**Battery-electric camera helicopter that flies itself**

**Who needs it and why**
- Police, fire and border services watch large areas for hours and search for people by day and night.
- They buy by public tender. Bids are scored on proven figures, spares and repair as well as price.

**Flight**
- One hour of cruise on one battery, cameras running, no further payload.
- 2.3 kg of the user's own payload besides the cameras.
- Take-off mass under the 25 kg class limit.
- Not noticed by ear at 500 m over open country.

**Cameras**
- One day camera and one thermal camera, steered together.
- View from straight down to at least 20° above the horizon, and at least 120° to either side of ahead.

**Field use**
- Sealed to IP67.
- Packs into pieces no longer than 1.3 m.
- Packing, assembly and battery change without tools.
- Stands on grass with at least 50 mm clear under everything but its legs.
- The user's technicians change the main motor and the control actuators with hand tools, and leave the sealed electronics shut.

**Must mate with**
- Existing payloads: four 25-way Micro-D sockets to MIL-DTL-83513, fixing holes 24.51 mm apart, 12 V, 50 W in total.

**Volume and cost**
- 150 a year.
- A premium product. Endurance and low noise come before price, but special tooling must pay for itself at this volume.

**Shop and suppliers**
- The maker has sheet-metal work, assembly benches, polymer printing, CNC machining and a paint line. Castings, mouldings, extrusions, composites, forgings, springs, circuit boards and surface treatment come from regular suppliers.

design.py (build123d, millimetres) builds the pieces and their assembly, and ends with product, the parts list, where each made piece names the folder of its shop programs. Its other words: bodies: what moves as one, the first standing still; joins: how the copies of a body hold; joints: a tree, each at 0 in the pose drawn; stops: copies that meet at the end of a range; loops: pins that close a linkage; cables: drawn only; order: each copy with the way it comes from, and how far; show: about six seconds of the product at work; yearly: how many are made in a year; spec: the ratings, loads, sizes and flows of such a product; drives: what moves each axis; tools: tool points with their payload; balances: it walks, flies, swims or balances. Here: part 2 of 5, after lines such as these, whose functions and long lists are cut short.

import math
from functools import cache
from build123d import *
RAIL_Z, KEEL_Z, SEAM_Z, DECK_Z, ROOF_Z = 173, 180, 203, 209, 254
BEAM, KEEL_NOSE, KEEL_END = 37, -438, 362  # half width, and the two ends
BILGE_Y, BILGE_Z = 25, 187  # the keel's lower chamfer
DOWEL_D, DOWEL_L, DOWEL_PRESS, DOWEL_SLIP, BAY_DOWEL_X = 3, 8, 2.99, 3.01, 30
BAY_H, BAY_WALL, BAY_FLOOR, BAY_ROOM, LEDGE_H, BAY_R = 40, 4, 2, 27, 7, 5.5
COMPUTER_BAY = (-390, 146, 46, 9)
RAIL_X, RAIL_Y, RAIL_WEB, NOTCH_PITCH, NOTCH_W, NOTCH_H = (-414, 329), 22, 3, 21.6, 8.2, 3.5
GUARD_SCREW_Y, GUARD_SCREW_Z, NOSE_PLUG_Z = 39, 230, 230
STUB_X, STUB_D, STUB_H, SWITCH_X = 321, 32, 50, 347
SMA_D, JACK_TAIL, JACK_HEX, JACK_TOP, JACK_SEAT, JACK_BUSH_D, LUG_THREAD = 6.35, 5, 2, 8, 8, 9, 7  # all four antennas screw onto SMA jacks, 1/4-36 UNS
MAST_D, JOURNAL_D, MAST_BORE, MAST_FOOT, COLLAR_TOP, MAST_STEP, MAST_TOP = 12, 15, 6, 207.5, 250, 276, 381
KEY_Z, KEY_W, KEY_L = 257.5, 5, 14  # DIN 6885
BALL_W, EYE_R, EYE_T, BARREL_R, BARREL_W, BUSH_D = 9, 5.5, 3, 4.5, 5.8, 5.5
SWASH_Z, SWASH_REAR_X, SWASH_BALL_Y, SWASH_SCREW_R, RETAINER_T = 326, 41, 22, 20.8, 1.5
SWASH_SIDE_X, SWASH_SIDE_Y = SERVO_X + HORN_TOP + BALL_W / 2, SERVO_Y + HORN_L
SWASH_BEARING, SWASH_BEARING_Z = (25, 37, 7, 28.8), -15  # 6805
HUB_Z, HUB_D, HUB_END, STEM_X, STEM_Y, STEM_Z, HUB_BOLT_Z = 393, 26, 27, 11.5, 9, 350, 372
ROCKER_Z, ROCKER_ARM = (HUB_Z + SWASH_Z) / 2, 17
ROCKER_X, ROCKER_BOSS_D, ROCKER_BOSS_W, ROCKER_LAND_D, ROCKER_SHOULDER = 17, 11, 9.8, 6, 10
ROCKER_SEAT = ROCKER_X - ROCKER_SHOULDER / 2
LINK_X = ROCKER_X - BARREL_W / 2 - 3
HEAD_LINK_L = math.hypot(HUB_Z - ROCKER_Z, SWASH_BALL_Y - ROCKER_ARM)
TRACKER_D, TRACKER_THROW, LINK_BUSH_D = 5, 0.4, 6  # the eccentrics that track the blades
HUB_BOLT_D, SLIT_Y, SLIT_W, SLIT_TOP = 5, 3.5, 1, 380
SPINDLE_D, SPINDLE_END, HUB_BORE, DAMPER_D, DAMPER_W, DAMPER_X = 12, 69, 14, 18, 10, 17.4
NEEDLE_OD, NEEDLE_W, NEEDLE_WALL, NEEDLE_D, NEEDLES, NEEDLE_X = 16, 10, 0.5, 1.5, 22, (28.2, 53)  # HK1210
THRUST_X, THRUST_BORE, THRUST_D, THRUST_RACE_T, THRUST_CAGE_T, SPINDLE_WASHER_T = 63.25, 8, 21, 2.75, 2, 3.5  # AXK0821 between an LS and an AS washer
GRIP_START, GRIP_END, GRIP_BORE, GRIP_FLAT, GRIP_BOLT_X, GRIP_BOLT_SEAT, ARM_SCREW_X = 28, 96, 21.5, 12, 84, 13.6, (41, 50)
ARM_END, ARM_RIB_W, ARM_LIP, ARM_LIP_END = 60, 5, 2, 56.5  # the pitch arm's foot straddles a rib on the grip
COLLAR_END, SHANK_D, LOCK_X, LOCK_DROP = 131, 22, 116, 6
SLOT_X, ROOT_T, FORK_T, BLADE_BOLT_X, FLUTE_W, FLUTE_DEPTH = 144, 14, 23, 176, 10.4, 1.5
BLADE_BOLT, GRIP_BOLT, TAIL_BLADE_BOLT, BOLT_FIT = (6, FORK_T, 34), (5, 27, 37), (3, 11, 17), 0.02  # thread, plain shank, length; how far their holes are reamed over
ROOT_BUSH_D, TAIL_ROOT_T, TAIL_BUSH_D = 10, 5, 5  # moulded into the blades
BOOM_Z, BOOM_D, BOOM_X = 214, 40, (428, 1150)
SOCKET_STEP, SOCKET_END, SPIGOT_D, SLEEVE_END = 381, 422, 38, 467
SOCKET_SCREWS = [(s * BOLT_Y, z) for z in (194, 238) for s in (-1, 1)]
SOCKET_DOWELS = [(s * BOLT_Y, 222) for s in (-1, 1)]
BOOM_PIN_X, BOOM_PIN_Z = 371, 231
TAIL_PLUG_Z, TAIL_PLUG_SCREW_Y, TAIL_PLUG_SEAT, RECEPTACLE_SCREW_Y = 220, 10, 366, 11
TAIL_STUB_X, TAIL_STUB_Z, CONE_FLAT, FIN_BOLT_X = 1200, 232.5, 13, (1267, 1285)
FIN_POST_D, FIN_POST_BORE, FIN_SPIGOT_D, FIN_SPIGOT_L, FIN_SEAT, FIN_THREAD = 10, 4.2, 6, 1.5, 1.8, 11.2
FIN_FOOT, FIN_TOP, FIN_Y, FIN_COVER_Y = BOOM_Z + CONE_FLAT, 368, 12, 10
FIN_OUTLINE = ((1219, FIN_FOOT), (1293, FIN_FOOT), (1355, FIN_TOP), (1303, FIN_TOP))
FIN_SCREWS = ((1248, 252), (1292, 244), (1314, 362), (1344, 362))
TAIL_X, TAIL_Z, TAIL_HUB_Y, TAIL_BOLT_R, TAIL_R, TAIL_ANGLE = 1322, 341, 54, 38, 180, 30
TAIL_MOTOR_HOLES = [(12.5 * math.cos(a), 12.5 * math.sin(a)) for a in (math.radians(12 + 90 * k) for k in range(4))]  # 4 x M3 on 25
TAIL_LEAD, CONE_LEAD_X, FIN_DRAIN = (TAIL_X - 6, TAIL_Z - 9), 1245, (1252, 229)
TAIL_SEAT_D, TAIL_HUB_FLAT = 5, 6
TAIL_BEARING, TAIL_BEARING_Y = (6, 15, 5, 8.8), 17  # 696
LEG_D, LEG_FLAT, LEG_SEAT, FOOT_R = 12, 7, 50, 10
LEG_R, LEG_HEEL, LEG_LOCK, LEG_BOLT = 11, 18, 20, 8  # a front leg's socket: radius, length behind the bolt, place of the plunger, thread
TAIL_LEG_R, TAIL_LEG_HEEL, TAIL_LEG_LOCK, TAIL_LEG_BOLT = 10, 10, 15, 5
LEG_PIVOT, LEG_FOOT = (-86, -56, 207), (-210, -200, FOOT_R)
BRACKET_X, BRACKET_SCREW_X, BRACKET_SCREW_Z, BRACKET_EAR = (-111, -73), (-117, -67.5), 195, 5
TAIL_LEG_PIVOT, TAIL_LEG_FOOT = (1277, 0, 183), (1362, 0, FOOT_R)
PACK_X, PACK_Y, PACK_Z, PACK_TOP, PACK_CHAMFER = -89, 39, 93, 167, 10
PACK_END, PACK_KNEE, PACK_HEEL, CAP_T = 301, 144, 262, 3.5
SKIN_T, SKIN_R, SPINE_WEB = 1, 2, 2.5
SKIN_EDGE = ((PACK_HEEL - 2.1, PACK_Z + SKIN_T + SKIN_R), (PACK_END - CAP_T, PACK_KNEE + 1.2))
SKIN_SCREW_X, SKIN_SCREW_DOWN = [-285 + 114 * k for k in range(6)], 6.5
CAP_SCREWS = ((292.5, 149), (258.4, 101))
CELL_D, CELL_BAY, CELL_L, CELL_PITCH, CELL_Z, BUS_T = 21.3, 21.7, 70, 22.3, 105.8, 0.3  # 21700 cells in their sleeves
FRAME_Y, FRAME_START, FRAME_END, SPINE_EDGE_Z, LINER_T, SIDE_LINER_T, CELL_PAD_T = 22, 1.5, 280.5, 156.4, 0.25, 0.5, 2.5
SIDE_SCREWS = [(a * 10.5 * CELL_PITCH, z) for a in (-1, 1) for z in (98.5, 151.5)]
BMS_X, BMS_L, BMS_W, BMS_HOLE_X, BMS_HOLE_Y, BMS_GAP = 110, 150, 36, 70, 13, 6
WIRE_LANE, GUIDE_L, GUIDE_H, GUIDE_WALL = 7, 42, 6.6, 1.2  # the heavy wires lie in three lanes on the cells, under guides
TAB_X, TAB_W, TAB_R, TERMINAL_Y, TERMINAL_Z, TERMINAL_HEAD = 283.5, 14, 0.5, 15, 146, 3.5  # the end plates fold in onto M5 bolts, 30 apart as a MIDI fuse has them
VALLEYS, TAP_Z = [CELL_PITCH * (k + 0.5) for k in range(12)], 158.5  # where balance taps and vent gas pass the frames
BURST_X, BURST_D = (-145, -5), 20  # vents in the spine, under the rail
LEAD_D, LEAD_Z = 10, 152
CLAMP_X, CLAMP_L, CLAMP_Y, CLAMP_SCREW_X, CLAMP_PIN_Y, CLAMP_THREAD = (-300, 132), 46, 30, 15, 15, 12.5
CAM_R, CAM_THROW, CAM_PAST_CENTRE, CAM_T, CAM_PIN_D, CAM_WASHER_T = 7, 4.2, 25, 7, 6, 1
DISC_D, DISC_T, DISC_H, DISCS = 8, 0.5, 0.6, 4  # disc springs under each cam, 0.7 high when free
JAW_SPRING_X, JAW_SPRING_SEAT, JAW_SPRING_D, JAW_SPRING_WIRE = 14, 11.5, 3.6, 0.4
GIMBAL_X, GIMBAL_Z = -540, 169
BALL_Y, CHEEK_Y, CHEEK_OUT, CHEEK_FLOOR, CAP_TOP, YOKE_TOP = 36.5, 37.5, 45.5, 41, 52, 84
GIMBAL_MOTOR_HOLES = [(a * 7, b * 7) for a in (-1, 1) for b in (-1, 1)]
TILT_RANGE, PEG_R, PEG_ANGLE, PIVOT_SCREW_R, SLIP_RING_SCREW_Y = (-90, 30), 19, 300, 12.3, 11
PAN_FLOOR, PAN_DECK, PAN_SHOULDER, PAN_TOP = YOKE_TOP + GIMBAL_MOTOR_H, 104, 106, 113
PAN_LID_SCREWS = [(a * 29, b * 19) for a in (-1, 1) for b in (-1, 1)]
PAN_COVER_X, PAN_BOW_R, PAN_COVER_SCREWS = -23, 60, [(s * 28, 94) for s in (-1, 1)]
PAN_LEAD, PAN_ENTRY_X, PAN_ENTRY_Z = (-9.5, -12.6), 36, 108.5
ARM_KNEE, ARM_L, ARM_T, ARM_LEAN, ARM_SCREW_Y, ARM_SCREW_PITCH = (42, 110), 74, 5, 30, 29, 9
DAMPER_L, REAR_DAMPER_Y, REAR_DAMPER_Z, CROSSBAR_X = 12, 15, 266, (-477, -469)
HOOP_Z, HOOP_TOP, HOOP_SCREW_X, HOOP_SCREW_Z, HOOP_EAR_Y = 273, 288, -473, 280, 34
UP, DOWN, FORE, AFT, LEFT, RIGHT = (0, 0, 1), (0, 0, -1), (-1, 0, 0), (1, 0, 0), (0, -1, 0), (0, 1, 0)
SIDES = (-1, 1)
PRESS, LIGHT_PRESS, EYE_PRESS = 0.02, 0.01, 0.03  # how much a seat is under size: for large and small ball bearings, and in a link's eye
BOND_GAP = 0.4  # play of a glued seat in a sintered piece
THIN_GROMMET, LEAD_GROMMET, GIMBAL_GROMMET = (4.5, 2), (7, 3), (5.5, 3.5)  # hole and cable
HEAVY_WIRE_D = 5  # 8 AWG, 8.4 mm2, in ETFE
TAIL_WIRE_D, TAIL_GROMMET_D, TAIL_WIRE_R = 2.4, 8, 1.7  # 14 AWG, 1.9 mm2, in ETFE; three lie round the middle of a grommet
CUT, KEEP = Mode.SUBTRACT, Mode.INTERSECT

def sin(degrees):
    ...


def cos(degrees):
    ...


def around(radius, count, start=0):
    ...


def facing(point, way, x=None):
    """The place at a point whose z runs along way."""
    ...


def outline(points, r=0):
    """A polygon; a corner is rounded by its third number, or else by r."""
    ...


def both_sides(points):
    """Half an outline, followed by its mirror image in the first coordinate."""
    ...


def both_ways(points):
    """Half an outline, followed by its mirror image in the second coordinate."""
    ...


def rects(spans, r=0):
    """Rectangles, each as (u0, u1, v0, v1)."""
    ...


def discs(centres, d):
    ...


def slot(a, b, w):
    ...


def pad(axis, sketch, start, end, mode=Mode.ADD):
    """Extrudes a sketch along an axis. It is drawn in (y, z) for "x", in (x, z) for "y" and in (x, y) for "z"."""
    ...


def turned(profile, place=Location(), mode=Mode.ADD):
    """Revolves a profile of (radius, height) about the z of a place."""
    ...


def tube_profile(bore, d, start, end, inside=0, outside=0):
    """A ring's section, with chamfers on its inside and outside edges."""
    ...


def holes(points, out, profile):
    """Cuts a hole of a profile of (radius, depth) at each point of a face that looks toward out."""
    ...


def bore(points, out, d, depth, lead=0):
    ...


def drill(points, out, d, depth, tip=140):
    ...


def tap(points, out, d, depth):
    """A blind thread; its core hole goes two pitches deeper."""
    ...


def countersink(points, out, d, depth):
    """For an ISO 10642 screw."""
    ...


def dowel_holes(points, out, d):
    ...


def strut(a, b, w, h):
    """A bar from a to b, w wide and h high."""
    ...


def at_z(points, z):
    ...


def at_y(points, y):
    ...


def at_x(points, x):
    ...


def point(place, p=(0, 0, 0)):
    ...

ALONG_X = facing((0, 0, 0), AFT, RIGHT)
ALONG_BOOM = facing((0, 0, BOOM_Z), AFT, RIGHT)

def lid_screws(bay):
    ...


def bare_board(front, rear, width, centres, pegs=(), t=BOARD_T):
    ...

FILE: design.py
def swash_plan():
    return discs([(0, 0)], 43) + discs(around(SWASH_SCREW_R, 3), 8)


def make_fixed_ring():
    _, outside, width, _ = SWASH_BEARING
    low, side, rear = SWASH_BEARING_Z, SWASH_SIDE_X + BALL_W / 2, SWASH_REAR_X - BALL_W / 2
    with BuildPart() as ring:
        pad("z", swash_plan(), low, low + width + 1)
        pad("z", rects([(0, rear, -4, 4)]), low, low + 6)
        pad("z", rects([(rear - 5, rear, -4, 4)]), low, 4)
        for s in SIDES:
            pad("z", outline([(side, s * 10), (side + 13, s * 18), (side + 6, s * (SWASH_SIDE_Y - 4)), (side + 6, s * (SWASH_SIDE_Y + 4)), (side, s * (SWASH_SIDE_Y + 4))]), low, low + 6)
            pad("z", rects([(side, side + 6, s * (SWASH_SIDE_Y - 4), s * (SWASH_SIDE_Y + 4))]), low, 4)
        bore([(0, 0, low)], DOWN, outside - PRESS, width, 0.3)
        bore([(0, 0, low)], DOWN, 33, width + 1)
        bore(at_z(around(SWASH_SCREW_R, 3), low), DOWN, 2.5, width + 1)
        bore([(side, s * SWASH_SIDE_Y, 0) for s in SIDES], FORE, 3, 6)
        bore([(rear, 0, 0)], AFT, 3, 5)
    return ring.part


def make_swash_retainer():
    """Shuts the bearing into the fixed ring; it bears on the whole face of the outer ring."""
    with BuildPart() as retainer:
        pad("z", swash_plan(), -RETAINER_T, 0)
        bore([(0, 0, 0)], UP, 33.6, RETAINER_T)
        bore(at_z(around(SWASH_SCREW_R, 3), 0), UP, 2.9, RETAINER_T)
    return retainer.part


SWASH_SEAT = (SWASH_BEARING[0] + LIGHT_PRESS) / 2
TURNING_RING_PROFILE = [(10.3, -18), (12.1, -18), (SWASH_SEAT, -17.6), (SWASH_SEAT, SWASH_BEARING_Z - 1.3), (11.95, SWASH_BEARING_Z - 1.3), (11.95, SWASH_BEARING_Z), (SWASH_SEAT, SWASH_BEARING_Z),
                        (SWASH_SEAT, SWASH_BEARING_Z + 7), (14.3, SWASH_BEARING_Z + 7), (14.3, -4), (27.5, -4), (27.5, 4), (11.4, 4), (11.02, 3.6), (11.02, -3.5), (10.3, -3.5)]


def make_turning_ring():
    ear = LINK_X - BALL_W / 2
    with BuildPart() as ring:
        turned(TURNING_RING_PROFILE)
        pad("z", discs([(0, 0)], 28.7) + rects([(s * (ear - 7), s * ear, 0, -s * (SWASH_BALL_Y + 4)) for s in SIDES]), -18, 4, KEEP)
        for s in SIDES:
            bore([(s * ear, -s * SWASH_BALL_Y, 0)], (s, 0, 0), 3, 7)
    return ring.part


# Rotor head; the aft blade's pieces lie along +x, around the crossing of mast and spindle

def make_hub():
    """A fitted bolt pins it to the mast, and draws the slit stem shut round it."""
    low = STEM_Z - HUB_Z
    with BuildPart() as hub:
        pad("x", discs([(0, 0)], HUB_D), -HUB_END, HUB_END)
        pad("x", outline(both_sides([(STEM_Y, low), (STEM_Y, -10.6, 4), (11.5, -6)])), -STEM_X, STEM_X)
        pad("x", discs([(0, ROCKER_Z - HUB_Z)], ROCKER_LAND_D), -ROCKER_SEAT, ROCKER_SEAT)
        bore([(HUB_END, 0, 0)], AFT, HUB_BORE, 2 * HUB_END)
        for s in SIDES:
            bore([(s * HUB_END, 0, 0)], (s, 0, 0), DAMPER_D, HUB_END - DAMPER_X, 0.4)
            bore([(s * ROCKER_SEAT, 0, ROCKER_Z - HUB_Z)], (s, 0, 0), 3, ROCKER_SEAT - 5)
            pad("y", rects([(-7, 7, low + 3, HUB_BOLT_Z - HUB_Z - 5.5)], 2.6), s * STEM_Y, s * (STEM_Y - 1.5), CUT)
            holes([(0, s * HUB_D / 2, 0)], (0, s, 0), [(4.5, 0), (4.5, 1.5), (2, 1.5), (2, 8), (0, 8)])  # grease plugs
        bore([(0, 0, low)], DOWN, MAST_D, MAST_TOP - STEM_Z, 0.4)
        bore([(0, STEM_Y, HUB_BOLT_Z - HUB_Z)], RIGHT, HUB_BOLT_D, 2 * STEM_Y)
        pad("y", rects([(-STEM_X, STEM_X, low, SLIT_TOP - HUB_Z)]), SLIT_Y, SLIT_Y + SLIT_W, CUT)
    return hub.part


SPINDLE_R, SPINDLE_STEP = SPINDLE_D / 2 - 0.005, THRUST_X - 0.5
SPINDLE_PROFILE = both_ways([(0, SPINDLE_END), (THRUST_BORE / 2 - 0.2, SPINDLE_END), (THRUST_BORE / 2, SPINDLE_END - 0.2), (THRUST_BORE / 2, SPINDLE_STEP, 0.5), (SPINDLE_R - 0.4, SPINDLE_STEP), (SPINDLE_R, SPINDLE_STEP - 0.4)])


def make_spindle():
    """The needles run on its hardened skin."""
    with BuildPart() as spindle:
        turned(SPINDLE_PROFILE, ALONG_X)
        for s in SIDES:
            tap([(s * SPINDLE_END, 0, 0)], (s, 0, 0), 6, 15)
    return spindle.part


SPINDLE_WASHER_PROFILE = tube_profile(6.1, 20, 0, SPINDLE_WASHER_T, 0, 0.3)


@cache
def make_spindle_washer():
    """Hardened, so that its screw is tightened to 7 N m: 5.8 kN against the 3.8 kN that blade and grip pull."""
    with BuildPart() as washer:
        turned(SPINDLE_WASHER_PROFILE)
    return washer.part


GRIP_SEAT, INNER_NEEDLE_END = (NEEDLE_OD - PRESS) / 2, NEEDLE_X[0] + NEEDLE_W
GRIP_PROFILE = [(GRIP_SEAT + 0.3, GRIP_START), (HUB_D / 2 - 0.5, GRIP_START), (HUB_D / 2, GRIP_START + 0.5), (HUB_D / 2, 58), (14.5, 62), (14.5, GRIP_END), (GRIP_BORE / 2 + 0.4, GRIP_END), (GRIP_BORE / 2, GRIP_END - 0.4),
                (GRIP_BORE / 2, THRUST_X), (GRIP_SEAT + 0.3, THRUST_X), (GRIP_SEAT, THRUST_X - 0.3), (GRIP_SEAT, NEEDLE_X[1]), (7, NEEDLE_X[1]), (7, INNER_NEEDLE_END), (GRIP_SEAT, INNER_NEEDLE_END), (GRIP_SEAT, GRIP_START + 0.3)]


@cache
def make_grip():
    with BuildPart() as grip:
        turned(GRIP_PROFILE, ALONG_X)
        pad("y", rects([(GRIP_START, GRIP_END, -15, 15)]), -15, -GRIP_FLAT, CUT)
        pad("y", rects([(55, GRIP_END, -15, 15)]), GRIP_FLAT, 15, CUT)
        pad("y", rects([(GRIP_START - 5, ARM_LIP_END + 3.5, s * ARM_RIB_W / 2, s * 20) for s in SIDES], 3.2), -15, ARM_LIP + 0.2 - GRIP_FLAT, CUT)
        for s in SIDES:
            pad("y", slot((GRIP_BOLT_X - 2, 0), (GRIP_END + 5, 0), 8), s * 15, s * 8, CUT)
            bore([(GRIP_BOLT_X, 0, s * 14.5)], (0, 0, s), 10.5, 14.5 - GRIP_BOLT_SEAT)
        bore([(x, -GRIP_FLAT, 0) for x in ARM_SCREW_X], LEFT, 3, 6)
        bore([(GRIP_BOLT_X, 0, 15)], UP, GRIP_BOLT[0] + BOLT_FIT, 30)
    return grip.part


@cache
def make_pitch_arm():
    """Its two lips pass the link's force into the grip's rib; the screws only hold it down."""
    tip, y, lip, half = BALL_W / 2 - LINK_X, -SWASH_BALL_Y, ARM_LIP - GRIP_FLAT, ARM_RIB_W / 2 + 0.005
    with BuildPart() as arm:
        pad("z", outline([(tip, y - 3.5), (16, y - 3.5, 10), (31, -GRIP_FLAT - 7), (54, -GRIP_FLAT - 7), (ARM_END, -GRIP_FLAT - 1.5), (ARM_END, lip), (GRIP_START + 8.5, lip), (13, y + 3.5, 6), (tip, y + 3.5)]), -5, 5)
        pad("y", outline(both_ways([(tip, 3.5), (10, 3.5), (24, 5), (ARM_END, 5)])), -30, 0, KEEP)
        pad("y", rects([(GRIP_START, ARM_END, -half, half), (ARM_LIP_END, ARM_END, -5, 5)]), -GRIP_FLAT, lip, CUT)
        countersink([(x, -GRIP_FLAT - 7, 0) for x in ARM_SCREW_X], LEFT, 3, 7)
        tap([(tip, y, 0)], FORE, 3, 7)
    return arm.part


SHANK_START, SHANK_R = SPINDLE_END + SPINDLE_WASHER_T + 1, GRIP_BORE / 2 - 0.02
COLLAR_PROFILE = [(0, SHANK_START + 6), (6, SHANK_START + 6), (6, SHANK_START), (SHANK_R - 0.5, SHANK_START), (SHANK_R, SHANK_START + 0.5), (SHANK_R, GRIP_END), (15, GRIP_END), (15, 108), (17, 109),
                  (17, COLLAR_END - 6), (15, COLLAR_END - 2), (15, COLLAR_END), (SHANK_D / 2 + 0.4, COLLAR_END), (SHANK_D / 2, COLLAR_END - 0.4), (SHANK_D / 2, 102), (0, 102)]


@cache
def make_blade_socket():
    """Bolted into the grip; the blade's fork plugs into it and is locked by one pin."""
    with BuildPart() as socket:
        turned(COLLAR_PROFILE, ALONG_X)
        bore([(GRIP_BOLT_X, 0, GRIP_BORE / 2)], UP, GRIP_BOLT[0] + BOLT_FIT, GRIP_BORE)
        bore([(LOCK_X, 17, -LOCK_DROP)], RIGHT, 6.1, 34)
        pad("y", discs([(LOCK_X, -LOCK_DROP)], 9), -17, -14, CUT)
    return socket.part


FORK_END = BLADE_BOLT_X + 12
FORK_PROFILE = [(0, 104), (SHANK_D / 2 - 0.8, 104), (SHANK_D / 2 - 0.02, 104.8), (SHANK_D / 2 - 0.02, COLLAR_END), (15, COLLAR_END), (15, COLLAR_END + 7), (13.5, SLOT_X + 4), (13.5, FORK_END), (0, FORK_END)]


@cache
def make_blade_fork():
    with BuildPart() as fork:
        turned(FORK_PROFILE, ALONG_X)
        pad("y", rects([(SLOT_X, FORK_END + 10, -ROOT_T / 2, ROOT_T / 2)], 3.2), -15, 15, CUT)
        for s in SIDES:
            pad("z", rects([(SLOT_X + 4, FORK_END, -15, 15)]), s * FORK_T / 2, s * 15, CUT)
            pad("z", slot((SLOT_X + 2, 0), (BLADE_BOLT_X - 13, 0), FLUTE_W), s * (FORK_T / 2 - FLUTE_DEPTH), s * 15, CUT)
        pad("z", outline(both_ways([(100, 16), (BLADE_BOLT_X - 10, 16), (FORK_END, 6, 5)])), -16, 16, KEEP)
        bore([(BLADE_BOLT_X, 0, 15)], UP, BLADE_BOLT[0] + BOLT_FIT, 30)
        pad("y", slot((LOCK_X, -LOCK_DROP), (LOCK_X + 0.6, -LOCK_DROP), 6.1), -11, 11, CUT)  # long on the unloaded side
    return fork.part


@cache
def make_rocker():
    """It turns on one lined bush; at the servos' full torque the bush's inner edge bears 71 MPa of the 140 that it may."""
    with BuildPart() as rocker:
        pad("z", slot((-ROCKER_ARM, 0), (ROCKER_ARM, 0), 2 * BARREL_R), -BARREL_W / 2, BARREL_W / 2)
        pad("z", discs([(0, 0)], ROCKER_BOSS_D), -ROCKER_BOSS_W / 2, ROCKER_BOSS_W / 2)
        pad("z", rects([(s * 8.3, s * 13.5, -2.5, 2.5) for s in SIDES], 2.1), -BARREL_W / 2, BARREL_W / 2, CUT)
        bore([(0, 0, ROCKER_BOSS_W / 2)], UP, BUSH_D, ROCKER_BOSS_W)
        bore([(s * (ROCKER_ARM + TRACKER_THROW), 0, BARREL_W / 2) for s in SIDES], UP, 3, BARREL_W)
    return rocker.part


@cache
def make_head_link():
    with BuildPart() as link:
        pad("z", discs([(HEAD_LINK_L, 0)], 2 * EYE_R) + outline(both_ways([(0, 3.5), (HEAD_LINK_L, 2.5)])), -EYE_T / 2, EYE_T / 2)
        pad("z", discs([(0, 0)], 2 * BARREL_R), -BARREL_W / 2, BARREL_W / 2)
        for s in SIDES:
            pad("z", slot((BARREL_R + 4, 0), (HEAD_LINK_L - EYE_R - 4, 0), 3.2), s * (EYE_T / 2 - 0.6), s * EYE_T / 2, CUT)
        bore([(0, 0, BARREL_W / 2)], UP, LINK_BUSH_D, BARREL_W)
        bore([(HEAD_LINK_L, 0, EYE_T / 2)], UP, 8 - EYE_PRESS, EYE_T)
    return link.part


TRACKER_R, TRACKER_TOP = TRACKER_D / 2 - 0.015, 4.5
TRACKER_PROFILE = [(0, -3), (TRACKER_R - 0.2, -3), (TRACKER_R, -2.8), (TRACKER_R, 3), (4, 3), (4, TRACKER_TOP), (0, TRACKER_TOP)]


@cache
def make_tracking_sleeve():
    """A head link's pivot. Turned by its flats and clamped by its screw, each one trims its blade by a degree either way."""
    with BuildPart() as sleeve:
        turned(TRACKER_PROFILE)
        pad("z", rects([(-4, 4, s * 3.5, s * 4) for s in SIDES]), 3, TRACKER_TOP, CUT)
        bore([(TRACKER_THROW, 0, TRACKER_TOP)], UP, 3.1, TRACKER_TOP + 3)
    return sleeve.part


# Boom and tail

TAIL_CORES = around(TAIL_WIRE_R, 3)
BOOM_KEYWAY, BOOM_KEYWAY_W = SPIGOT_D / 2 + 2.3, KEY_W + 0.05


def make_boom_socket():
    with BuildPart() as socket:
        pad("x", outline(both_sides([(BILGE_Y, KEEL_Z), (BEAM, BILGE_Z), (BEAM, ROOF_Z - 3), (BEAM - 3, ROOF_Z)])), KEEL_END, SOCKET_STEP)
        flutes = discs([(y, BOOM_Z + z) for y, z in around(39, 4, 45)], 30)
        pad("x", outline([(y, BOOM_Z + z) for y, z in around(30.5 / cos(22.5), 8, 22.5)]) - flutes, SOCKET_STEP, SOCKET_END)
        pad("x", rects([(-24, 24, 238, 250)], BAY_R), KEEL_END, SOCKET_STEP - 3, CUT)
        bore([(SOCKET_END, 0, BOOM_Z)], AFT, SPIGOT_D, SOCKET_END - KEEL_END, 0.8)
        pad("x", rects([(0, BOOM_KEYWAY, BOOM_Z - BOOM_KEYWAY_W / 2, BOOM_Z + BOOM_KEYWAY_W / 2)]), KEEL_END, SOCKET_END, CUT)
        dowel_holes(at_x(SOCKET_DOWELS, KEEL_END), FORE, DOWEL_PRESS)
        bore(at_x(SOCKET_SCREWS, SOCKET_STEP), AFT, 4.5, SOCKET_STEP - KEEL_END)
        bore([(BOOM_PIN_X, BEAM, BOOM_PIN_Z)], RIGHT, 5.1, 2 * BEAM)
    return socket.part


SLEEVE_PROFILE = [(0, KEEL_END + 0.5), (SPIGOT_D / 2 - 1, KEEL_END + 0.5), (SPIGOT_D / 2 - 0.025, KEEL_END + 1.5), (SPIGOT_D / 2 - 0.025, SOCKET_END), (23, SOCKET_END), (23, SOCKET_END + 14), (21.5, SLEEVE_END),
                  (BOOM_D / 2 + 0.45, SLEEVE_END), (BOOM_D / 2 + 0.05, SLEEVE_END - 0.4), (BOOM_D / 2 + 0.05, BOOM_X[0]), (16, BOOM_X[0]), (16, SOCKET_STEP), (0, SOCKET_STEP)]

def make_boom_sleeve():
    """Its key enters the socket first, and turns the plug to its receptacle. Sleeve, boom and tail cone are bonded in a jig that holds key and fin square."""
    with BuildPart() as sleeve:
        turned(SLEEVE_PROFILE, ALONG_BOOM)
        pad("y", rects([(BOOM_PIN_X - 2.55, BOOM_PIN_X + 2.55, BOOM_PIN_Z - 2.55, BOOM_Z + 20)]), -20, 20, CUT)
        pad("y", slot(*((BOOM_PIN_X + a * (KEY_L - KEY_W) / 2, BOOM_Z) for a in SIDES), KEY_W - PRESS), SPIGOT_D / 2 - 3, SPIGOT_D, CUT)
        pad("x", slot(*((s * TAIL_PLUG_SCREW_Y, TAIL_PLUG_Z) for s in SIDES), 6.4), KEEL_END, TAIL_PLUG_SEAT, CUT)
        bore([(KEEL_END, 0, TAIL_PLUG_Z)], FORE, 12.1, 20)
        tap([(TAIL_PLUG_SEAT, s * TAIL_PLUG_SCREW_Y, TAIL_PLUG_Z) for s in SIDES], FORE, 2.5, 5)
    return sleeve.part


CONE_SPIGOT_R = (BOOM_D - 2 - BOND_GAP) / 2
CONE_PROFILE = [(16, BOOM_X[1] - 30), (CONE_SPIGOT_R - 0.5, BOOM_X[1] - 30), (CONE_SPIGOT_R, BOOM_X[1] - 29.5), (CONE_SPIGOT_R, BOOM_X[1]), (20.5, BOOM_X[1]), (20.5, 1250, 150), (16.5, 1286, 40), (7, 1311, 4), (0, 1311),
                (0, 1258), (9, 1250), (9, 1190), (16, 1183)]


def make_tail_cone():
    """Sintered, since every gram here draws the centre of gravity away from the mast."""
    with BuildPart() as cone:
        turned(CONE_PROFILE, ALONG_BOOM)
        pad("z", rects([(FIN_OUTLINE[0][0] - 1, 1320, -21, 21)]), FIN_FOOT, BOOM_Z + 21, CUT)
        pad("z", rects([(1235, 1320, -21, 21)]), BOOM_Z - 21, BOOM_Z - CONE_FLAT, CUT)
        pad("z", discs([(TAIL_STUB_X, 0)], STUB_D + 0.6), TAIL_STUB_Z, BOOM_Z + 21, CUT)
        bore([(CONE_LEAD_X, 0, FIN_FOOT)], UP, TAIL_GROMMET_D, CONE_FLAT)
        bore([(TAIL_STUB_X, 0, TAIL_STUB_Z)], UP, JACK_BUSH_D + BOND_GAP, JACK_SEAT)
        bore([(TAIL_STUB_X, 0, TAIL_STUB_Z)], UP, 7, 13)
        bore([(x, 0, FIN_FOOT) for x in FIN_BOLT_X], UP, FIN_POST_D + BOND_GAP, 2 * CONE_FLAT)
    return cone.part


FIN_POST_PROFILE = both_ways([(FIN_POST_BORE / 2, CONE_FLAT + FIN_SPIGOT_L), (FIN_SPIGOT_D / 2 - 0.3, CONE_FLAT + FIN_SPIGOT_L), (FIN_SPIGOT_D / 2 - 0.01, CONE_FLAT + FIN_SPIGOT_L - 0.3), (FIN_SPIGOT_D / 2 - 0.01, CONE_FLAT), (FIN_POST_D / 2, CONE_FLAT)])


@cache
def make_fin_post():
    """Bonded through the cone. Its spigots locate fin and leg bracket, and the bolt clamps both on its shoulders, metal to metal."""
    with BuildPart() as post:
        turned(FIN_POST_PROFILE)
    return post.part


JACK_BUSH_PROFILE = tube_profile(SMA_D, JACK_BUSH_D, -JACK_SEAT, 0, 0, 0.3)


def make_antenna_insert():
    with BuildPart() as insert:
        turned(JACK_BUSH_PROFILE)
    return insert.part


# hollow but for its edges and the lands of its screws
FIN_ROOM = ((1233, 219), (1254, 219), (1263.5, 244), (1287, 244), (1287, 250), (1300.5, 250), (1347.5, 357.5), (1339, 357.5), (1339, 365), (1319, 365), (1319, 357.5), (1307.5, 357.5), (1253, 266), (1253, 247), (1245, 243))


def make_fin():
    (x0, z0), _, _, (x1, z1) = FIN_OUTLINE
    with BuildPart() as fin:
        pad("y", outline([*FIN_OUTLINE[:2], (*FIN_OUTLINE[2], 3), (*FIN_OUTLINE[3], 3)]), -FIN_Y, FIN_COVER_Y)
        nose = Plane(origin=(x0, 0, z0), z_dir=(x1 - x0, 0, z1 - z0), x_dir=RIGHT).offset(-20)
        for s in SIDES:  # the bevelled leading edge
            extrude(outline([(s * 4, 0), (s * 13, 0), (s * 13, -9)]).face().moved(nose.location), 210, dir=nose.z_dir, mode=CUT)
        pad("y", outline(FIN_ROOM, 2.6), 3 - FIN_Y, FIN_COVER_Y, CUT)
        bore([(TAIL_X + u, -FIN_Y, TAIL_Z + v) for u, v in TAIL_MOTOR_HOLES], LEFT, 3.4, 3)
        bore([(TAIL_X, -FIN_Y, TAIL_Z)], LEFT, 7, 3)
        bore(at_y([TAIL_LEAD], -FIN_Y), LEFT, TAIL_GROMMET_D, 3)
        tap(at_y(FIN_SCREWS, FIN_COVER_Y), RIGHT, 2.5, 7)
        tap([(x, 0, FIN_FOOT) for x in FIN_BOLT_X], DOWN, 4, FIN_THREAD)
        drill([(x, 0, FIN_FOOT) for x in FIN_BOLT_X], DOWN, FIN_SPIGOT_D, FIN_SEAT)
    return fin.part


def make_fin_cover():
    """Closes the fin's cable way, and carries the tail shaft's outer bearing."""
    _, outside, width, _ = TAIL_BEARING
    with BuildPart() as cover:
        pad("y", outline([(FIN_OUTLINE[0][0] + 8, FIN_FOOT), FIN_OUTLINE[1], (*FIN_OUTLINE[2], 3), (FIN_OUTLINE[3][0] + 8, FIN_TOP)]), FIN_COVER_Y, FIN_Y)
        pad("y", discs([(TAIL_X, TAIL_Z)], 21), FIN_Y, TAIL_BEARING_Y + width)
        bore([(TAIL_X, TAIL_BEARING_Y + width, TAIL_Z)], RIGHT, outside - LIGHT_PRESS, width, 0.4)
        bore([(TAIL_X, TAIL_BEARING_Y, TAIL_Z)], RIGHT, 12, 7)
        bore(at_y(FIN_SCREWS, FIN_Y), RIGHT, 2.9, 2)
        bore(at_y([FIN_DRAIN], FIN_Y), RIGHT, 2, 2)
    return cover.part


TAIL_HUB_PROFILE = both_ways([(0, TAIL_BOLT_R + 6), (6, TAIL_BOLT_R + 6), (7, TAIL_BOLT_R + 5), (7, 14), (5.5, 14), (5.5, 8), (7, 8)])


def make_tail_hub():
    """Built around the shaft, which runs along z; a lock nut draws it onto the shaft's shoulder, and a set screw bears on the flat."""
    with BuildPart() as hub:
        turned(TAIL_HUB_PROFILE, ALONG_X)
        pad("y", rects([(s * 24, s * 60, -TAIL_ROOT_T / 2, TAIL_ROOT_T / 2) for s in SIDES], 2.1), -7, 7, CUT)
        for s in SIDES:
            pad("z", rects([(a * (TAIL_BOLT_R - 6), a * 50, -7, 7) for a in SIDES]), s * 5.5, s * 7, CUT)
            pad("z", rects([(-9, 9, -7, 7)]), s * TAIL_HUB_FLAT, s * 7, CUT)
        bore([(0, 0, 7)], UP, TAIL_SEAT_D + 0.02, 14)
        bore([(s * TAIL_BOLT_R, 0, 7) for s in SIDES], UP, TAIL_BLADE_BOLT[0] + BOLT_FIT, 14)
        bore([(0, 7, 0)], RIGHT, 4, 7)
    return hub.part


# Legs

def leg_place(pivot, foot):
    """x runs down the leg, z along its pivot bolt."""
    way = Vector(foot) - Vector(pivot)
    side = math.copysign(1, pivot[1])
    return facing(pivot, (0, -side * way.Z, side * way.Y), way)


LEG_PLACES = [leg_place(*[(x, s * -y, z) for x, y, z in (LEG_PIVOT, LEG_FOOT)]) for s in SIDES] + [leg_place(TAIL_LEG_PIVOT, TAIL_LEG_FOOT)]
LEG_LENGTHS = [math.dist(LEG_PIVOT, LEG_FOOT)] * 2 + [math.dist(TAIL_LEG_PIVOT, TAIL_LEG_FOOT)]


BRACKET_FACE = LEG_PLACES[0] * Pos(0, 0, -LEG_FLAT)
BRACKET_LOCKS = [point(BRACKET_FACE, (LEG_LOCK, 0, 0)), tuple(BRACKET_FACE.position + Vector(FORE) * LEG_LOCK)]  # standing, and folded forward


@cache
def make_left_leg_bracket():
    """Its face carries the whole heel of the socket."""
    pivot, out = BRACKET_FACE.position, BRACKET_FACE.z_axis.direction
    down = Vector(AFT).cross(out)
    top, toe = pivot - down * (LEG_HEEL + 1), pivot + down * (LEG_LOCK + 3)
    with BuildPart() as bracket:
        pad("x", outline([(-BEAM, top.Z), (top.Y, top.Z), (toe.Y, toe.Z), (toe.Y + 1.5, toe.Z - 2), (-BEAM, toe.Z - 2)]), *BRACKET_X)
        pad("y", slot(*((x, BRACKET_SCREW_Z) for x in BRACKET_SCREW_X), 13), -BEAM - BRACKET_EAR, -BEAM)
        bore([(x, -BEAM - BRACKET_EAR, BRACKET_SCREW_Z) for x in BRACKET_SCREW_X], LEFT, 5.5, BRACKET_EAR)
        bore([pivot], out, LEG_BOLT, 22)
        drill(BRACKET_LOCKS, out, 4.1, 4.6, 118)
    return bracket.part


def make_right_leg_bracket():
    with BuildPart() as bracket:
        mirror(make_left_leg_bracket(), Plane.XZ)
    return bracket.part


def make_tail_leg_bracket():
    top, pivot = BOOM_Z - CONE_FLAT, Vector(point(LEG_PLACES[2], (0, 0, -LEG_FLAT)))
    with BuildPart() as bracket:
        pad("y", outline([(1236, top), (1257, 172, 3), (1300, 163, 3), (1290, top)]), -LEG_FLAT - 8, -LEG_FLAT)
        pad("y", outline([(1236, top), (1238.9, top - 4), (1291.05, top - 4), (1290, top)]), -LEG_FLAT, 8)
        bore([(x, 0, top) for x in FIN_BOLT_X], UP, 4.5, 4)
        drill([(x, 0, top) for x in FIN_BOLT_X], UP, FIN_SPIGOT_D, FIN_SEAT)
        bore([pivot], RIGHT, TAIL_LEG_BOLT, 8)
        bore([point(LEG_PLACES[2], (TAIL_LEG_LOCK, 0, -LEG_FLAT)), pivot + Vector(FORE) * TAIL_LEG_LOCK], RIGHT, 4.1, 8)  # standing, and folded forward
    return bracket.part


def leg_socket_profile(r, heel):
    seat = LEG_D / 2 + 0.05
    return [(0, -heel), (r - 3, -heel), (r, 4 - heel), (r, 32), (7.5, LEG_SEAT + 35), (seat, LEG_SEAT + 35), (seat, LEG_SEAT), (0, LEG_SEAT - seat / math.tan(math.radians(70)))]


def leg_socket(r, heel, lock, bolt):
    with BuildPart() as socket:
        turned(leg_socket_profile(r, heel), ALONG_X)
        for s in SIDES:
            pad("z", rects([(-heel, lock + 18, -r, r)]), s * LEG_FLAT, s * r, CUT)
        bore([(0, 0, LEG_FLAT)], UP, bolt + 0.2, 2 * LEG_FLAT)
        bore([(lock, 0, LEG_FLAT)], UP, 6, 2 * LEG_FLAT)
    return socket.part


@cache
def make_leg_socket():
    return leg_socket(LEG_R, LEG_HEEL, LEG_LOCK, LEG_BOLT)


def make_tail_leg_socket():
    return leg_socket(TAIL_LEG_R, TAIL_LEG_HEEL, TAIL_LEG_LOCK, TAIL_LEG_BOLT)


FOOT_L = 24


@cache
def make_foot():
    """Built around the centre of its ball; the leg comes down z."""
    with BuildPart() as foot:
        with BuildSketch(Plane.XZ):
            with BuildLine():
                CenterArc((0, 0), FOOT_R, -90, 90)
                Polyline((FOOT_R, 0), (7.7, FOOT_L), (LEG_D / 2 + 0.03, FOOT_L), (LEG_D / 2 + 0.03, 0), (0, 0), (0, -FOOT_R))
            make_face()
        revolve(axis=Axis.Z)
    return foot.part


# Battery

def pack_section(inset):
    y, knee = PACK_Y - inset, PACK_TOP - PACK_CHAMFER - inset * math.tan(math.radians(22.5))
    return [(y, PACK_Z + inset, SKIN_R + SKIN_T - inset), (y, knee, SKIN_R + SKIN_T - inset), (y - PACK_TOP + knee, PACK_TOP)]


FLANGE_L = 13
SKIN_END = [(SKIN_EDGE[0][0], PACK_Z), *SKIN_EDGE, (SKIN_EDGE[1][0], PACK_TOP)]
SKIN_SCREWS = [((x, s * (PACK_Y - PACK_CHAMFER + SKIN_SCREW_DOWN * cos(45)), PACK_TOP - SKIN_SCREW_DOWN * sin(45)), (0, s * cos(45), sin(45))) for s in SIDES for x in SKIN_SCREW_X]


def make_battery_skin():
    outer, inner = pack_section(0), pack_section(SKIN_T)
    tip = (PACK_Y - FLANGE_L * cos(45), PACK_TOP - PACK_CHAMFER + FLANGE_L * sin(45))
    half = [*outer[:2], tip, (tip[0] - SKIN_T * cos(45), tip[1] - SKIN_T * sin(45)), inner[1], inner[0]]
    with BuildPart() as skin:
        pad("x", outline(both_sides(half)), -PACK_END, PACK_END)
        pad("y", outline(both_sides(SKIN_END)), -PACK_Y, PACK_Y, KEEP)
        for s in SIDES:
            bore([p for p, way in SKIN_SCREWS if way[1] * s > 0], (0, s, 1), 3.4, SKIN_T + 0.1)
            bore([(a * x, s * PACK_Y, z) for x, z in CAP_SCREWS for a in SIDES], (0, s, 0), 2.5, SKIN_T)
            bore(at_y(SIDE_SCREWS, s * PACK_Y), (0, s, 0), 2.9, SKIN_T)
    return skin.part


SPINE_SECTION = both_sides([pack_section(SKIN_T)[2], (36.6, 158), (35, SPINE_EDGE_Z), (31.8, SPINE_EDGE_Z), (23.7, PACK_TOP - SPINE_WEB)])
BMS_HOLES = [(a * BMS_HOLE_X, b * BMS_HOLE_Y) for a in SIDES for b in SIDES]
CLAMP_SCREWS = [(a * CLAMP_SCREW_X, b * 8) for a in SIDES for b in SIDES]
SPINE_BOLTS = [(x - PACK_X + u, v) for x in CLAMP_X for u, v in CLAMP_SCREWS]


def make_battery_spine():
    with BuildPart() as spine:
        pad("x", outline(SPINE_SECTION), CAP_T - PACK_END, PACK_END - CAP_T)
        for s in SIDES:
            bore([p for p, way in SKIN_SCREWS if way[1] * s > 0], (0, s, 1), 3, 6)
        bore(at_z(SPINE_BOLTS, PACK_TOP), UP, 3.4, SPINE_WEB)
        bore([(x, 0, PACK_TOP) for x in BURST_X], UP, BURST_D, SPINE_WEB)
        bore([(BMS_X + u, v, PACK_TOP) for u, v in BMS_HOLES], UP, 2.5, SPINE_WEB)
    return spine.part


def battery_cap():
    """Drawn at the rear end; two tongues reach into the skin."""
    slope = Vector(PACK_END - PACK_HEEL, 0, PACK_KNEE - PACK_Z)
    pad("x", outline(both_sides(pack_section(0))), PACK_HEEL - 10, PACK_END)
    pad("y", outline([(PACK_HEEL, PACK_Z), (PACK_END, PACK_KNEE), (PACK_END, PACK_TOP), *SKIN_END[::-1]]), -PACK_Y, PACK_Y, KEEP)
    (x0, z0), (x1, z1) = SKIN_EDGE
    for s in SIDES:
        pad("y", outline([(x0 + 1, z0 + 0.5), (x1 + 1, z1), (x1 + 1, 154), (x1 - 10, 154), (x1 - 10, z1 - 2), (x0 - 8, z0 + 0.5)]), s * 30, s * (PACK_Y - SKIN_T - 0.05))
        bore(at_y(CAP_SCREWS, s * PACK_Y), (0, s, 0), 1.7, 9)
    face = Plane(origin=Vector(PACK_HEEL, 0, PACK_Z) + slope / 2, x_dir=RIGHT, z_dir=(slope.Z, 0, -slope.X))
    extrude(rects([(-30, 30, -24, 24)], 3).face().moved(face.location), 0.8, dir=-face.z_dir, mode=CUT)


def make_front_cap():
    with BuildPart() as cap:
        battery_cap()
    return cap.part


def make_rear_cap():
    with BuildPart() as cap:
        battery_cap()
        bore([(PACK_END, 0, LEAD_Z)], AFT, LEAD_D + 2.6, 6)
    return cap.part


# rows of 23, 24 and 25 cells; a group is two slanting columns of three
CELLS = [(CELL_PITCH * (k - 11 - row / 2), CELL_Z + row * CELL_PITCH * cos(30)) for k in range(25) for row in range(3) if k < 23 + row]


CELL_TOP, BUS_Y = CELLS[2][1] + CELL_D / 2 + 0.1, CELL_L / 2
LANE_FLOOR = CELL_TOP + LINER_T


@cache
def make_cell_frame():
    """Two a side hang the cells from the spine, so that the pack is wired in the open before its skin slides on. Its bays take the largest cells, and leave webs of 0.6 at their necks."""
    with BuildPart() as frame:
        pad("y", outline([(FRAME_START, PACK_Z + SKIN_T + LINER_T), (SKIN_EDGE[0][0] - 3, PACK_Z + SKIN_T + LINER_T), (FRAME_END, 126), (FRAME_END, PACK_TOP - SPINE_WEB), (FRAME_START, PACK_TOP - SPINE_WEB)]), -1, 1)
        pad("y", rects([(x - 7, x + 7, TAP_Z - 2.2, TAP_Z + 2.2) for x in VALLEYS], 2.1), -1, 1, CUT)
        bore(at_y([cell for cell in CELLS if cell[0] >= 0], 1), RIGHT, CELL_BAY, 2)
    return frame.part


def plate_outline(corners):
    with BuildSketch(mode=Mode.PRIVATE) as sketch:
        add(outline([CELLS[k] for k in corners]))
        offset(amount=4.5)
    return sketch.sketch


def bus_plate(corners):
    with BuildPart() as plate:
        pad("y", plate_outline(corners), 0, BUS_T)
    return plate.part


@cache
def make_bus_plate():
    return bus_plate((0, 9, 11, 2))


def make_rear_bus_plate():
    return bus_plate((60, 66, 71, 62))


TAB_LOW, TAB_HIGH, TAB_TIP, TAB_SLOT = TERMINAL_Z - TAB_W / 2, TERMINAL_Z + TAB_W / 2, TERMINAL_Y - 5, 5.3
MINUS_CELLS, PLUS_CELLS = (0, 3, 5, 2), (66, 71, 68)


def end_plate_face(corners, end):
    """The flat of an end plate as far as its fold."""
    (x0, z0), (x1, z1) = CELLS[66], CELLS[71]
    web = [(x0, z0), (x0 + 3.5, z0 - 2.5), (TAB_X - 4, TAB_LOW), (TAB_X - TAB_R, TAB_LOW), (TAB_X - TAB_R, TAB_HIGH), (x1 + 4, TAB_HIGH), (x1 - 4, z1 + 4)]
    return plate_outline(corners) + outline([(end * x, z) for x, z in web[::end]])


def end_plate(corners, end):
    """Its tab is folded in, away from the skin, and forked to slide onto its bolt."""
    fold = [(TAB_X - TAB_R, BUS_Y), (TAB_X, BUS_Y, TAB_R - 0.001), (TAB_X, TAB_TIP), (TAB_X + BUS_T, TAB_TIP), (TAB_X + BUS_T, BUS_Y + BUS_T, TAB_R + BUS_T - 0.001), (TAB_X - TAB_R, BUS_Y + BUS_T)]
    with BuildPart() as plate:
        pad("y", end_plate_face(corners, end), BUS_Y, BUS_Y + BUS_T)
        pad("z", outline([(end * x, *rest) for x, *rest in fold]), TAB_LOW, TAB_HIGH)
        pad("x", slot((0, TERMINAL_Z), (TERMINAL_Y, TERMINAL_Z), TAB_SLOT), end * TAB_X, end * (TAB_X + BUS_T), CUT)
    return plate.part


def make_minus_plate():
    return end_plate(MINUS_CELLS, -1)


def make_plus_plate():
    return end_plate(PLUS_CELLS, 1)


@cache
def make_terminal_block():
    """Drawn at the rear end, bonded between the frames round the last cell. Its pockets take the fuse's body, and hold the bolts' heads by their flats."""
    x, z = CELLS[-1]
    with BuildPart() as block:
        pad("y", rects([(x + 7, TAB_X - 1, TERMINAL_Z - 11.5, TERMINAL_Z + 8.2)]), 1 - FRAME_Y, FRAME_Y - 1)
        pad("y", discs([(x, z)], CELL_BAY), -FRAME_Y, FRAME_Y, CUT)
        pad("x", rects([(-8.5, 8.5, TERMINAL_Z - 7, TERMINAL_Z + 12)], 2.1), TAB_X - TERMINAL_HEAD, TAB_X, CUT)
        pad("x", rects([(s * TERMINAL_Y - 4.1, s * TERMINAL_Y + 4.1, TERMINAL_Z - 5, TERMINAL_Z + 5) for s in SIDES], 2.1), TAB_X - TERMINAL_HEAD, TAB_X, CUT)
    return block.part


@cache
def make_wire_guide():
    """Keeps the heavy wires in their lanes; under each clamp its roof lies between them and the screws' heads."""
    lanes, half = [k * WIRE_LANE for k in (-1, 0, 1)], WIRE_LANE + HEAVY_WIRE_D / 2 + 2.6
    with BuildPart() as guide:
        pad("z", rects([(-GUIDE_L / 2, GUIDE_L / 2, -half, half)], 1), 0, GUIDE_H)
        pad("x", rects([(y - HEAVY_WIRE_D / 2 - 0.1, y + HEAVY_WIRE_D / 2 + 0.1, -2, GUIDE_H - GUIDE_WALL) for y in lanes], 1.5), -GUIDE_L / 2, GUIDE_L / 2, CUT)
    return guide.part


@cache
def make_side_liner():
    """A hard film between the skin and all plates of one side, out to the folds of the end plates."""
    with BuildPart() as liner:
        pad("y", outline(both_sides([(251, 96.5), (TAB_X + 1.5, 141), (TAB_X + 1.5, SPINE_EDGE_Z - 0.5)])), 0, SIDE_LINER_T)
        pad("y", rects([(x - 2.5, x + 2.5, z + math.copysign(2.5, TERMINAL_Z - z), z - math.copysign(10, TERMINAL_Z - z)) for x, z in SIDE_SCREWS], 2.4), 0, SIDE_LINER_T, CUT)
        # notches for the thermistors' leads
        pad("y", rects([(s * (x - 6) - 1.5, s * (x - 6) + 1.5, CELL_TOP - 4.5, CELL_TOP + 4) for x, s in THERMISTORS], 1.4), 0, SIDE_LINER_T, CUT)
    return liner.part


def make_spine_liner():
    with BuildPart() as liner:
        pad("z", rects([(CAP_T + 1 - PACK_END, PACK_END - CAP_T - 1, 1.2 - FRAME_Y, FRAME_Y - 1.2)], 2), -LINER_T, 0)
        bore(at_z(SPINE_BOLTS + [(BMS_X + u, v) for u, v in BMS_HOLES], 0), UP, 6.5, LINER_T)
        bore([(x, 0, 0) for x in BURST_X], UP, BURST_D, LINER_T)
    return liner.part


@cache
def make_cell_pad():
    with BuildPart() as foam:
        pad("y", outline(both_sides([(248, 101.5), (TAB_X - 1, 142), (TAB_X - 1, 148.5)]), 2), 0, CELL_PAD_T)
    return foam.part


def make_battery_board():
    return bare_board(-BMS_L / 2, BMS_L / 2, BMS_W, BMS_HOLES)


JAW_HOOK = [(RAIL_Y, KEEL_Z - 4), (RAIL_Y - 2.6, KEEL_Z - 1.4), (RAIL_Y - 2.6, KEEL_Z - 0.6), (CLAMP_Y, KEEL_Z - 0.6)]
CLAMP_SECTION = [(RAIL_Y - 0.5, PACK_TOP), (RAIL_Y - 0.5, RAIL_Z), (-RAIL_Y, RAIL_Z), *((-y, z) for y, z in JAW_HOOK), (-CLAMP_Y, PACK_TOP)]
# the jaw rocks on its heel, so that the lever draws its hook onto the rail's bevel
JAW_SECTION = [(RAIL_Y - 0.5, PACK_TOP + 0.2), (RAIL_Y - 0.5, PACK_TOP + 1.2), (RAIL_Y + 0.4, PACK_TOP + 1.2), (RAIL_Y + 0.4, KEEL_Z - 4.4), *JAW_HOOK[1:], (CLAMP_Y, PACK_TOP + 0.2)]
JAW_SPRING_Z = (PACK_TOP + RAIL_Z) / 2
CLAMP_BOLT_Z = JAW_SPRING_Z + 0.5


@cache
def make_clamp():
    with BuildPart() as clamp:
        pad("x", outline(CLAMP_SECTION), -CLAMP_L / 2, CLAMP_L / 2)
        bore(at_z(CLAMP_SCREWS, RAIL_Z), UP, 3, 6)
        bore([(0, -CLAMP_PIN_Y, RAIL_Z)], UP, 8 - EYE_PRESS, 6)
        tap([(0, RAIL_Y - 0.5, CLAMP_BOLT_Z)], RIGHT, 3, CLAMP_THREAD)
        bore([(a * JAW_SPRING_X, RAIL_Y - 0.5, JAW_SPRING_Z) for a in SIDES], RIGHT, 4, RAIL_Y - 0.5 - JAW_SPRING_SEAT)
    return clamp.part


@cache
def make_clamp_jaw():
    with BuildPart() as jaw:
        pad("x", outline(JAW_SECTION), -CLAMP_L / 2, CLAMP_L / 2)
        bore([(0, CLAMP_Y, CLAMP_BOLT_Z)], RIGHT, 3.2, CLAMP_Y - RAIL_Y)
    return jaw.part


JAW_SPRING_L = RAIL_Y + 0.4 - JAW_SPRING_SEAT


@cache
def make_jaw_spring():
    """Pushes the jaw off the rail as the lever opens."""
    with BuildPart() as spring:
        turned(tube_profile(JAW_SPRING_D - 2 * JAW_SPRING_WIRE, JAW_SPRING_D, 0, JAW_SPRING_L))
    return spring.part


CAM_CENTRE = (-CAM_THROW / 2 * sin(CAM_PAST_CENTRE), -CAM_THROW / 2 * cos(CAM_PAST_CENTRE))
CAM_WASHER_Y = CLAMP_Y + DISCS * DISC_H
CAM_PIN_Y = CAM_WASHER_Y + CAM_WASHER_T + CAM_R - CAM_CENTRE[1]


@cache
def make_clamp_lever():
    """Built around its pin, shut: the disc springs press with 245 N, and hold the handle's nose on the jaw. To open, the cam must squeeze them 0.2 further, to 355 N.
    Half a turn opens the jaw by 3.4, and its hook needs 2.6."""
    jaw = CLAMP_Y - CAM_PIN_Y
    handle = outline([(0, 3.5), (32, jaw + 8, 1), (32, jaw + 5, 1), (25, jaw + 4, 3.2), (22, jaw), (19, jaw), (16, jaw + 4, 3.2), (0, jaw + 5)])
    with BuildPart() as lever:
        pad("z", discs([CAM_CENTRE], 2 * CAM_R) + handle, -CAM_T / 2, CAM_T / 2)
        pad("y", rects([(-2 * CAM_R, 2, -1.6, 1.6)]), -2 * CAM_R, 2 * CAM_R, CUT)
        bore([(0, 0, CAM_T / 2)], UP, CAM_PIN_D, CAM_T)
    return lever.part


CAM_PIN_PROFILE = tube_profile(0, CAM_PIN_D - 0.04, -CAM_T / 2, CAM_T / 2, 0, 0.3)


@cache
def make_lever_pin():
    """The stud is screwed into it as far as the lever needs to clamp, and locked there."""
    with BuildPart() as pin:
        turned(CAM_PIN_PROFILE)
        bore([(0, CAM_PIN_D / 2, 0)], RIGHT, 3, CAM_PIN_D)
    return pin.part


# Gimbal

GIMBAL = Pos(GIMBAL_X, 0, GIMBAL_Z)
ARM_ROOT = (ARM_KNEE[0] + ARM_L * sin(ARM_LEAN) - ARM_T * cos(ARM_LEAN), ARM_KNEE[1] - ARM_L * cos(ARM_LEAN) - ARM_T * sin(ARM_LEAN))
ARM_PLACES = [GIMBAL * facing((0, s * ARM_ROOT[0], ARM_ROOT[1]), (0, s * cos(ARM_LEAN), sin(ARM_LEAN)), (0, -s * sin(ARM_LEAN), cos(ARM_LEAN))) for s in SIDES]
ARM_SCREWS = [(a * ARM_SCREW_PITCH / 2, s * ARM_SCREW_Y) for s in SIDES for a in SIDES]
BAY_NOSE = COMPUTER_BAY[0] - COMPUTER_BAY[1] / 2


def make_cradle():
    """Two posts on the nose with a cross bar, two braces, and two arms that reach forward to the isolators."""
    with BuildPart() as cradle:
        pad("x", rects([(s * 34, s * 44, 214, HOOP_Z) for s in SIDES]), BAY_NOSE - 10, BAY_NOSE)
        pad("x", rects([(-40, 40, REAR_DAMPER_Z - 8, HOOP_Z)]), *CROSSBAR_X)
        for s, place in zip(SIDES, ARM_PLACES):
            strut((-469, s * 43, 240), (-514, s * 52, 274), 7, 8)
            strut((-468, s * 40, 220), (-508, s * 60, 216), 7, 10)
            strut((-504, s * 59, 216.5), (-533, s * 61, 205), 7, 10)
            turned([(0, -DAMPER_L), (9, -DAMPER_L), (9, -DAMPER_L - 6), (0, -DAMPER_L - 6)], place)
            bore([point(place, (0, 0, 0))], place.z_axis.direction, 16, DAMPER_L)
            bore([point(place, (0, 0, -DAMPER_L))], place.z_axis.direction, 4, 6)
        pad("z", rects([(-560, -440, -80, 80)]), HOOP_Z, HOOP_TOP, CUT)
        bore([(BAY_NOSE - 10, s * GUARD_SCREW_Y, GUARD_SCREW_Z) for s in SIDES], FORE, 3.4, 10)
        bore([(CROSSBAR_X[1], s * REAR_DAMPER_Y, REAR_DAMPER_Z) for s in SIDES], AFT, 3.4, 8)
        for s in SIDES:
            pad("x", rects([(s * (HOOP_EAR_Y - 10), s * HOOP_EAR_Y, HOOP_Z, HOOP_SCREW_Z + 5)]), *CROSSBAR_X)
            bore([(HOOP_SCREW_X, s * HOOP_EAR_Y, HOOP_SCREW_Z)], (0, s, 0), 2.3, 10)
    return cradle.part


def make_guard_hoop():
    with BuildPart() as hoop:
        pad("y", outline([(-603, 281), (-578, HOOP_TOP, 20), (-466, HOOP_TOP, 10), (-365, ROOF_Z + 1), (-365, ROOF_Z), (-406, ROOF_Z), (-462, HOOP_Z), (-574, HOOP_Z, 20), (-603, 264)]), -60, 60)
        pad("z", outline(both_ways([(-602, 22, 10), (-566, 56, 20), (-502, 56, 20), (-470, 45, 20), (-360, 45)])), ROOF_Z, HOOP_TOP, KEEP)
        pad("z", outline(both_ways([(-595, 19, 6), (-563, 49, 14), (-503, 49, 14), (-475, 34.5, 6), (-450, 36), (-350, 36)])), ROOF_Z, HOOP_TOP, CUT)
        for s in SIDES:
            pad("x", rects([(s * HOOP_EAR_Y, s * (HOOP_EAR_Y + 4), HOOP_Z, HOOP_SCREW_Z + 5)]), *CROSSBAR_X)
            holes([(HOOP_SCREW_X, s * (HOOP_EAR_Y + 15), HOOP_SCREW_Z)], (0, s, 0), [(3, 0), (3, 10), (1.65, 10), (1.65, 15), (0, 15)])
        holes([(COMPUTER_BAY[0] + x, y, ROOF_Z + 12) for x, y in lid_screws(COMPUTER_BAY) if not x], UP, [(2.7, 0), (2.7, 8), (1.45, 8), (1.45, 12), (0, 12)])
    return hoop.part


@cache
def make_gimbal_arm():
    """Built around its isolator's screw; x runs up the arm."""
    knee, flange, up = Vector(ARM_L, ARM_T), Vector(sin(ARM_LEAN), -cos(ARM_LEAN)), Vector(cos(ARM_LEAN), sin(ARM_LEAN))
    thick = ARM_KNEE[1] - PAN_SHOULDER
    tip, under = knee + flange * 16.8, knee - up * thick
    corners = [(-9, 0), (-9, ARM_T), (knee.X, knee.Y, 4), (tip.X, tip.Y), ((tip - up * thick).X, (tip - up * thick).Y), (under.X - under.Y * flange.X / flange.Y, 0, 3.2)]
    seat = knee + flange * (ARM_KNEE[0] - ARM_SCREW_Y)
    with BuildPart() as arm:
        pad("y", outline(corners), -8.5, 8.5)
        pad("z", slot((0, 0), (100, 0), 17), -20, 10, KEEP)
        pad("z", slot((16, 0), (ARM_L - 14, 0), 9), 0, ARM_T, CUT)
        bore([(0, 0, ARM_T)], UP, 3.4, ARM_T)
        bore([(seat.X, s * ARM_SCREW_PITCH / 2, seat.Y) for s in SIDES], (up.X, 0, up.Y), 3.4, thick + 3)
    return arm.part


def pan_skirt():
    """Its front is bowed."""
    bow = discs([(PAN_BOW_R - 39, 0)], 2 * PAN_BOW_R) & rects([(-40, PAN_COVER_X - 2, -24.5, 24.5)])
    return rects([(-35, 35, -33, 33)], 14) + bow - rects([(-31, 31, -22, 22)], 8)

def make_pan_housing():
    rear = CROSSBAR_X[0] - DAMPER_L - GIMBAL_X
    with BuildPart() as housing:
        pad("z", pan_skirt(), YOKE_TOP + 3, PAN_FLOOR)
        pad("x", rects([(-40, 40, YOKE_TOP, PAN_FLOOR)]), -40, PAN_COVER_X, CUT)
        pad("z", rects([(-35, 35, -33, 33)], 14), PAN_FLOOR, PAN_SHOULDER)
        pad("z", rects([(-34, 34, -24.8, 24.8)], 6), PAN_SHOULDER, PAN_TOP)
        pad("x", discs([(s * REAR_DAMPER_Y, REAR_DAMPER_Z - GIMBAL_Z) for s in SIDES], 14), 30, rear)
        pad("x", discs([(0, PAN_ENTRY_Z)], 8.8), 32, PAN_ENTRY_X)
        pad("z", rects([(-31.5, 31.5, -14, 14), (-24, 24, -22, 22)], 3), PAN_DECK, PAN_TOP, CUT)
        bore([(0, 0, PAN_DECK)], UP, 12.5 + BOND_GAP, 3)
        bore(at_z(GIMBAL_MOTOR_HOLES, PAN_DECK), UP, 2.9, 3)
        bore([(0, s * SLIP_RING_SCREW_Y, PAN_DECK) for s in SIDES], UP, 1.7, 3)
        bore(at_z([PAN_LEAD], PAN_DECK), UP, THIN_GROMMET[0], 3)
        bore(at_z(PAN_LID_SCREWS, PAN_TOP), UP, 1.7, 7)
        bore(at_x(PAN_COVER_SCREWS, PAN_COVER_X), FORE, 1.7, 6)
        bore(at_z(ARM_SCREWS, PAN_SHOULDER), UP, 4, 6)
        bore([(rear, s * REAR_DAMPER_Y, REAR_DAMPER_Z - GIMBAL_Z) for s in SIDES], AFT, 4, 7)
        bore([(PAN_ENTRY_X, 0, PAN_ENTRY_Z)], AFT, GIMBAL_GROMMET[0], 5)
    return housing.part


def make_pan_cover():
    """The front of the housing's skirt, with an ear for a screw on each side."""
    with BuildPart() as cover:
        pad("z", pan_skirt(), YOKE_TOP + 3, PAN_FLOOR - 0.3)
        pad("z", rects([(PAN_COVER_X, 40, -40, 40), *((-40, PAN_COVER_X - 2, s * 24.5, s * 40) for s in SIDES)]), YOKE_TOP, PAN_FLOOR, CUT)
        bore(at_x(PAN_COVER_SCREWS, PAN_COVER_X - 2), FORE, 2.5, 2)
    return cover.part
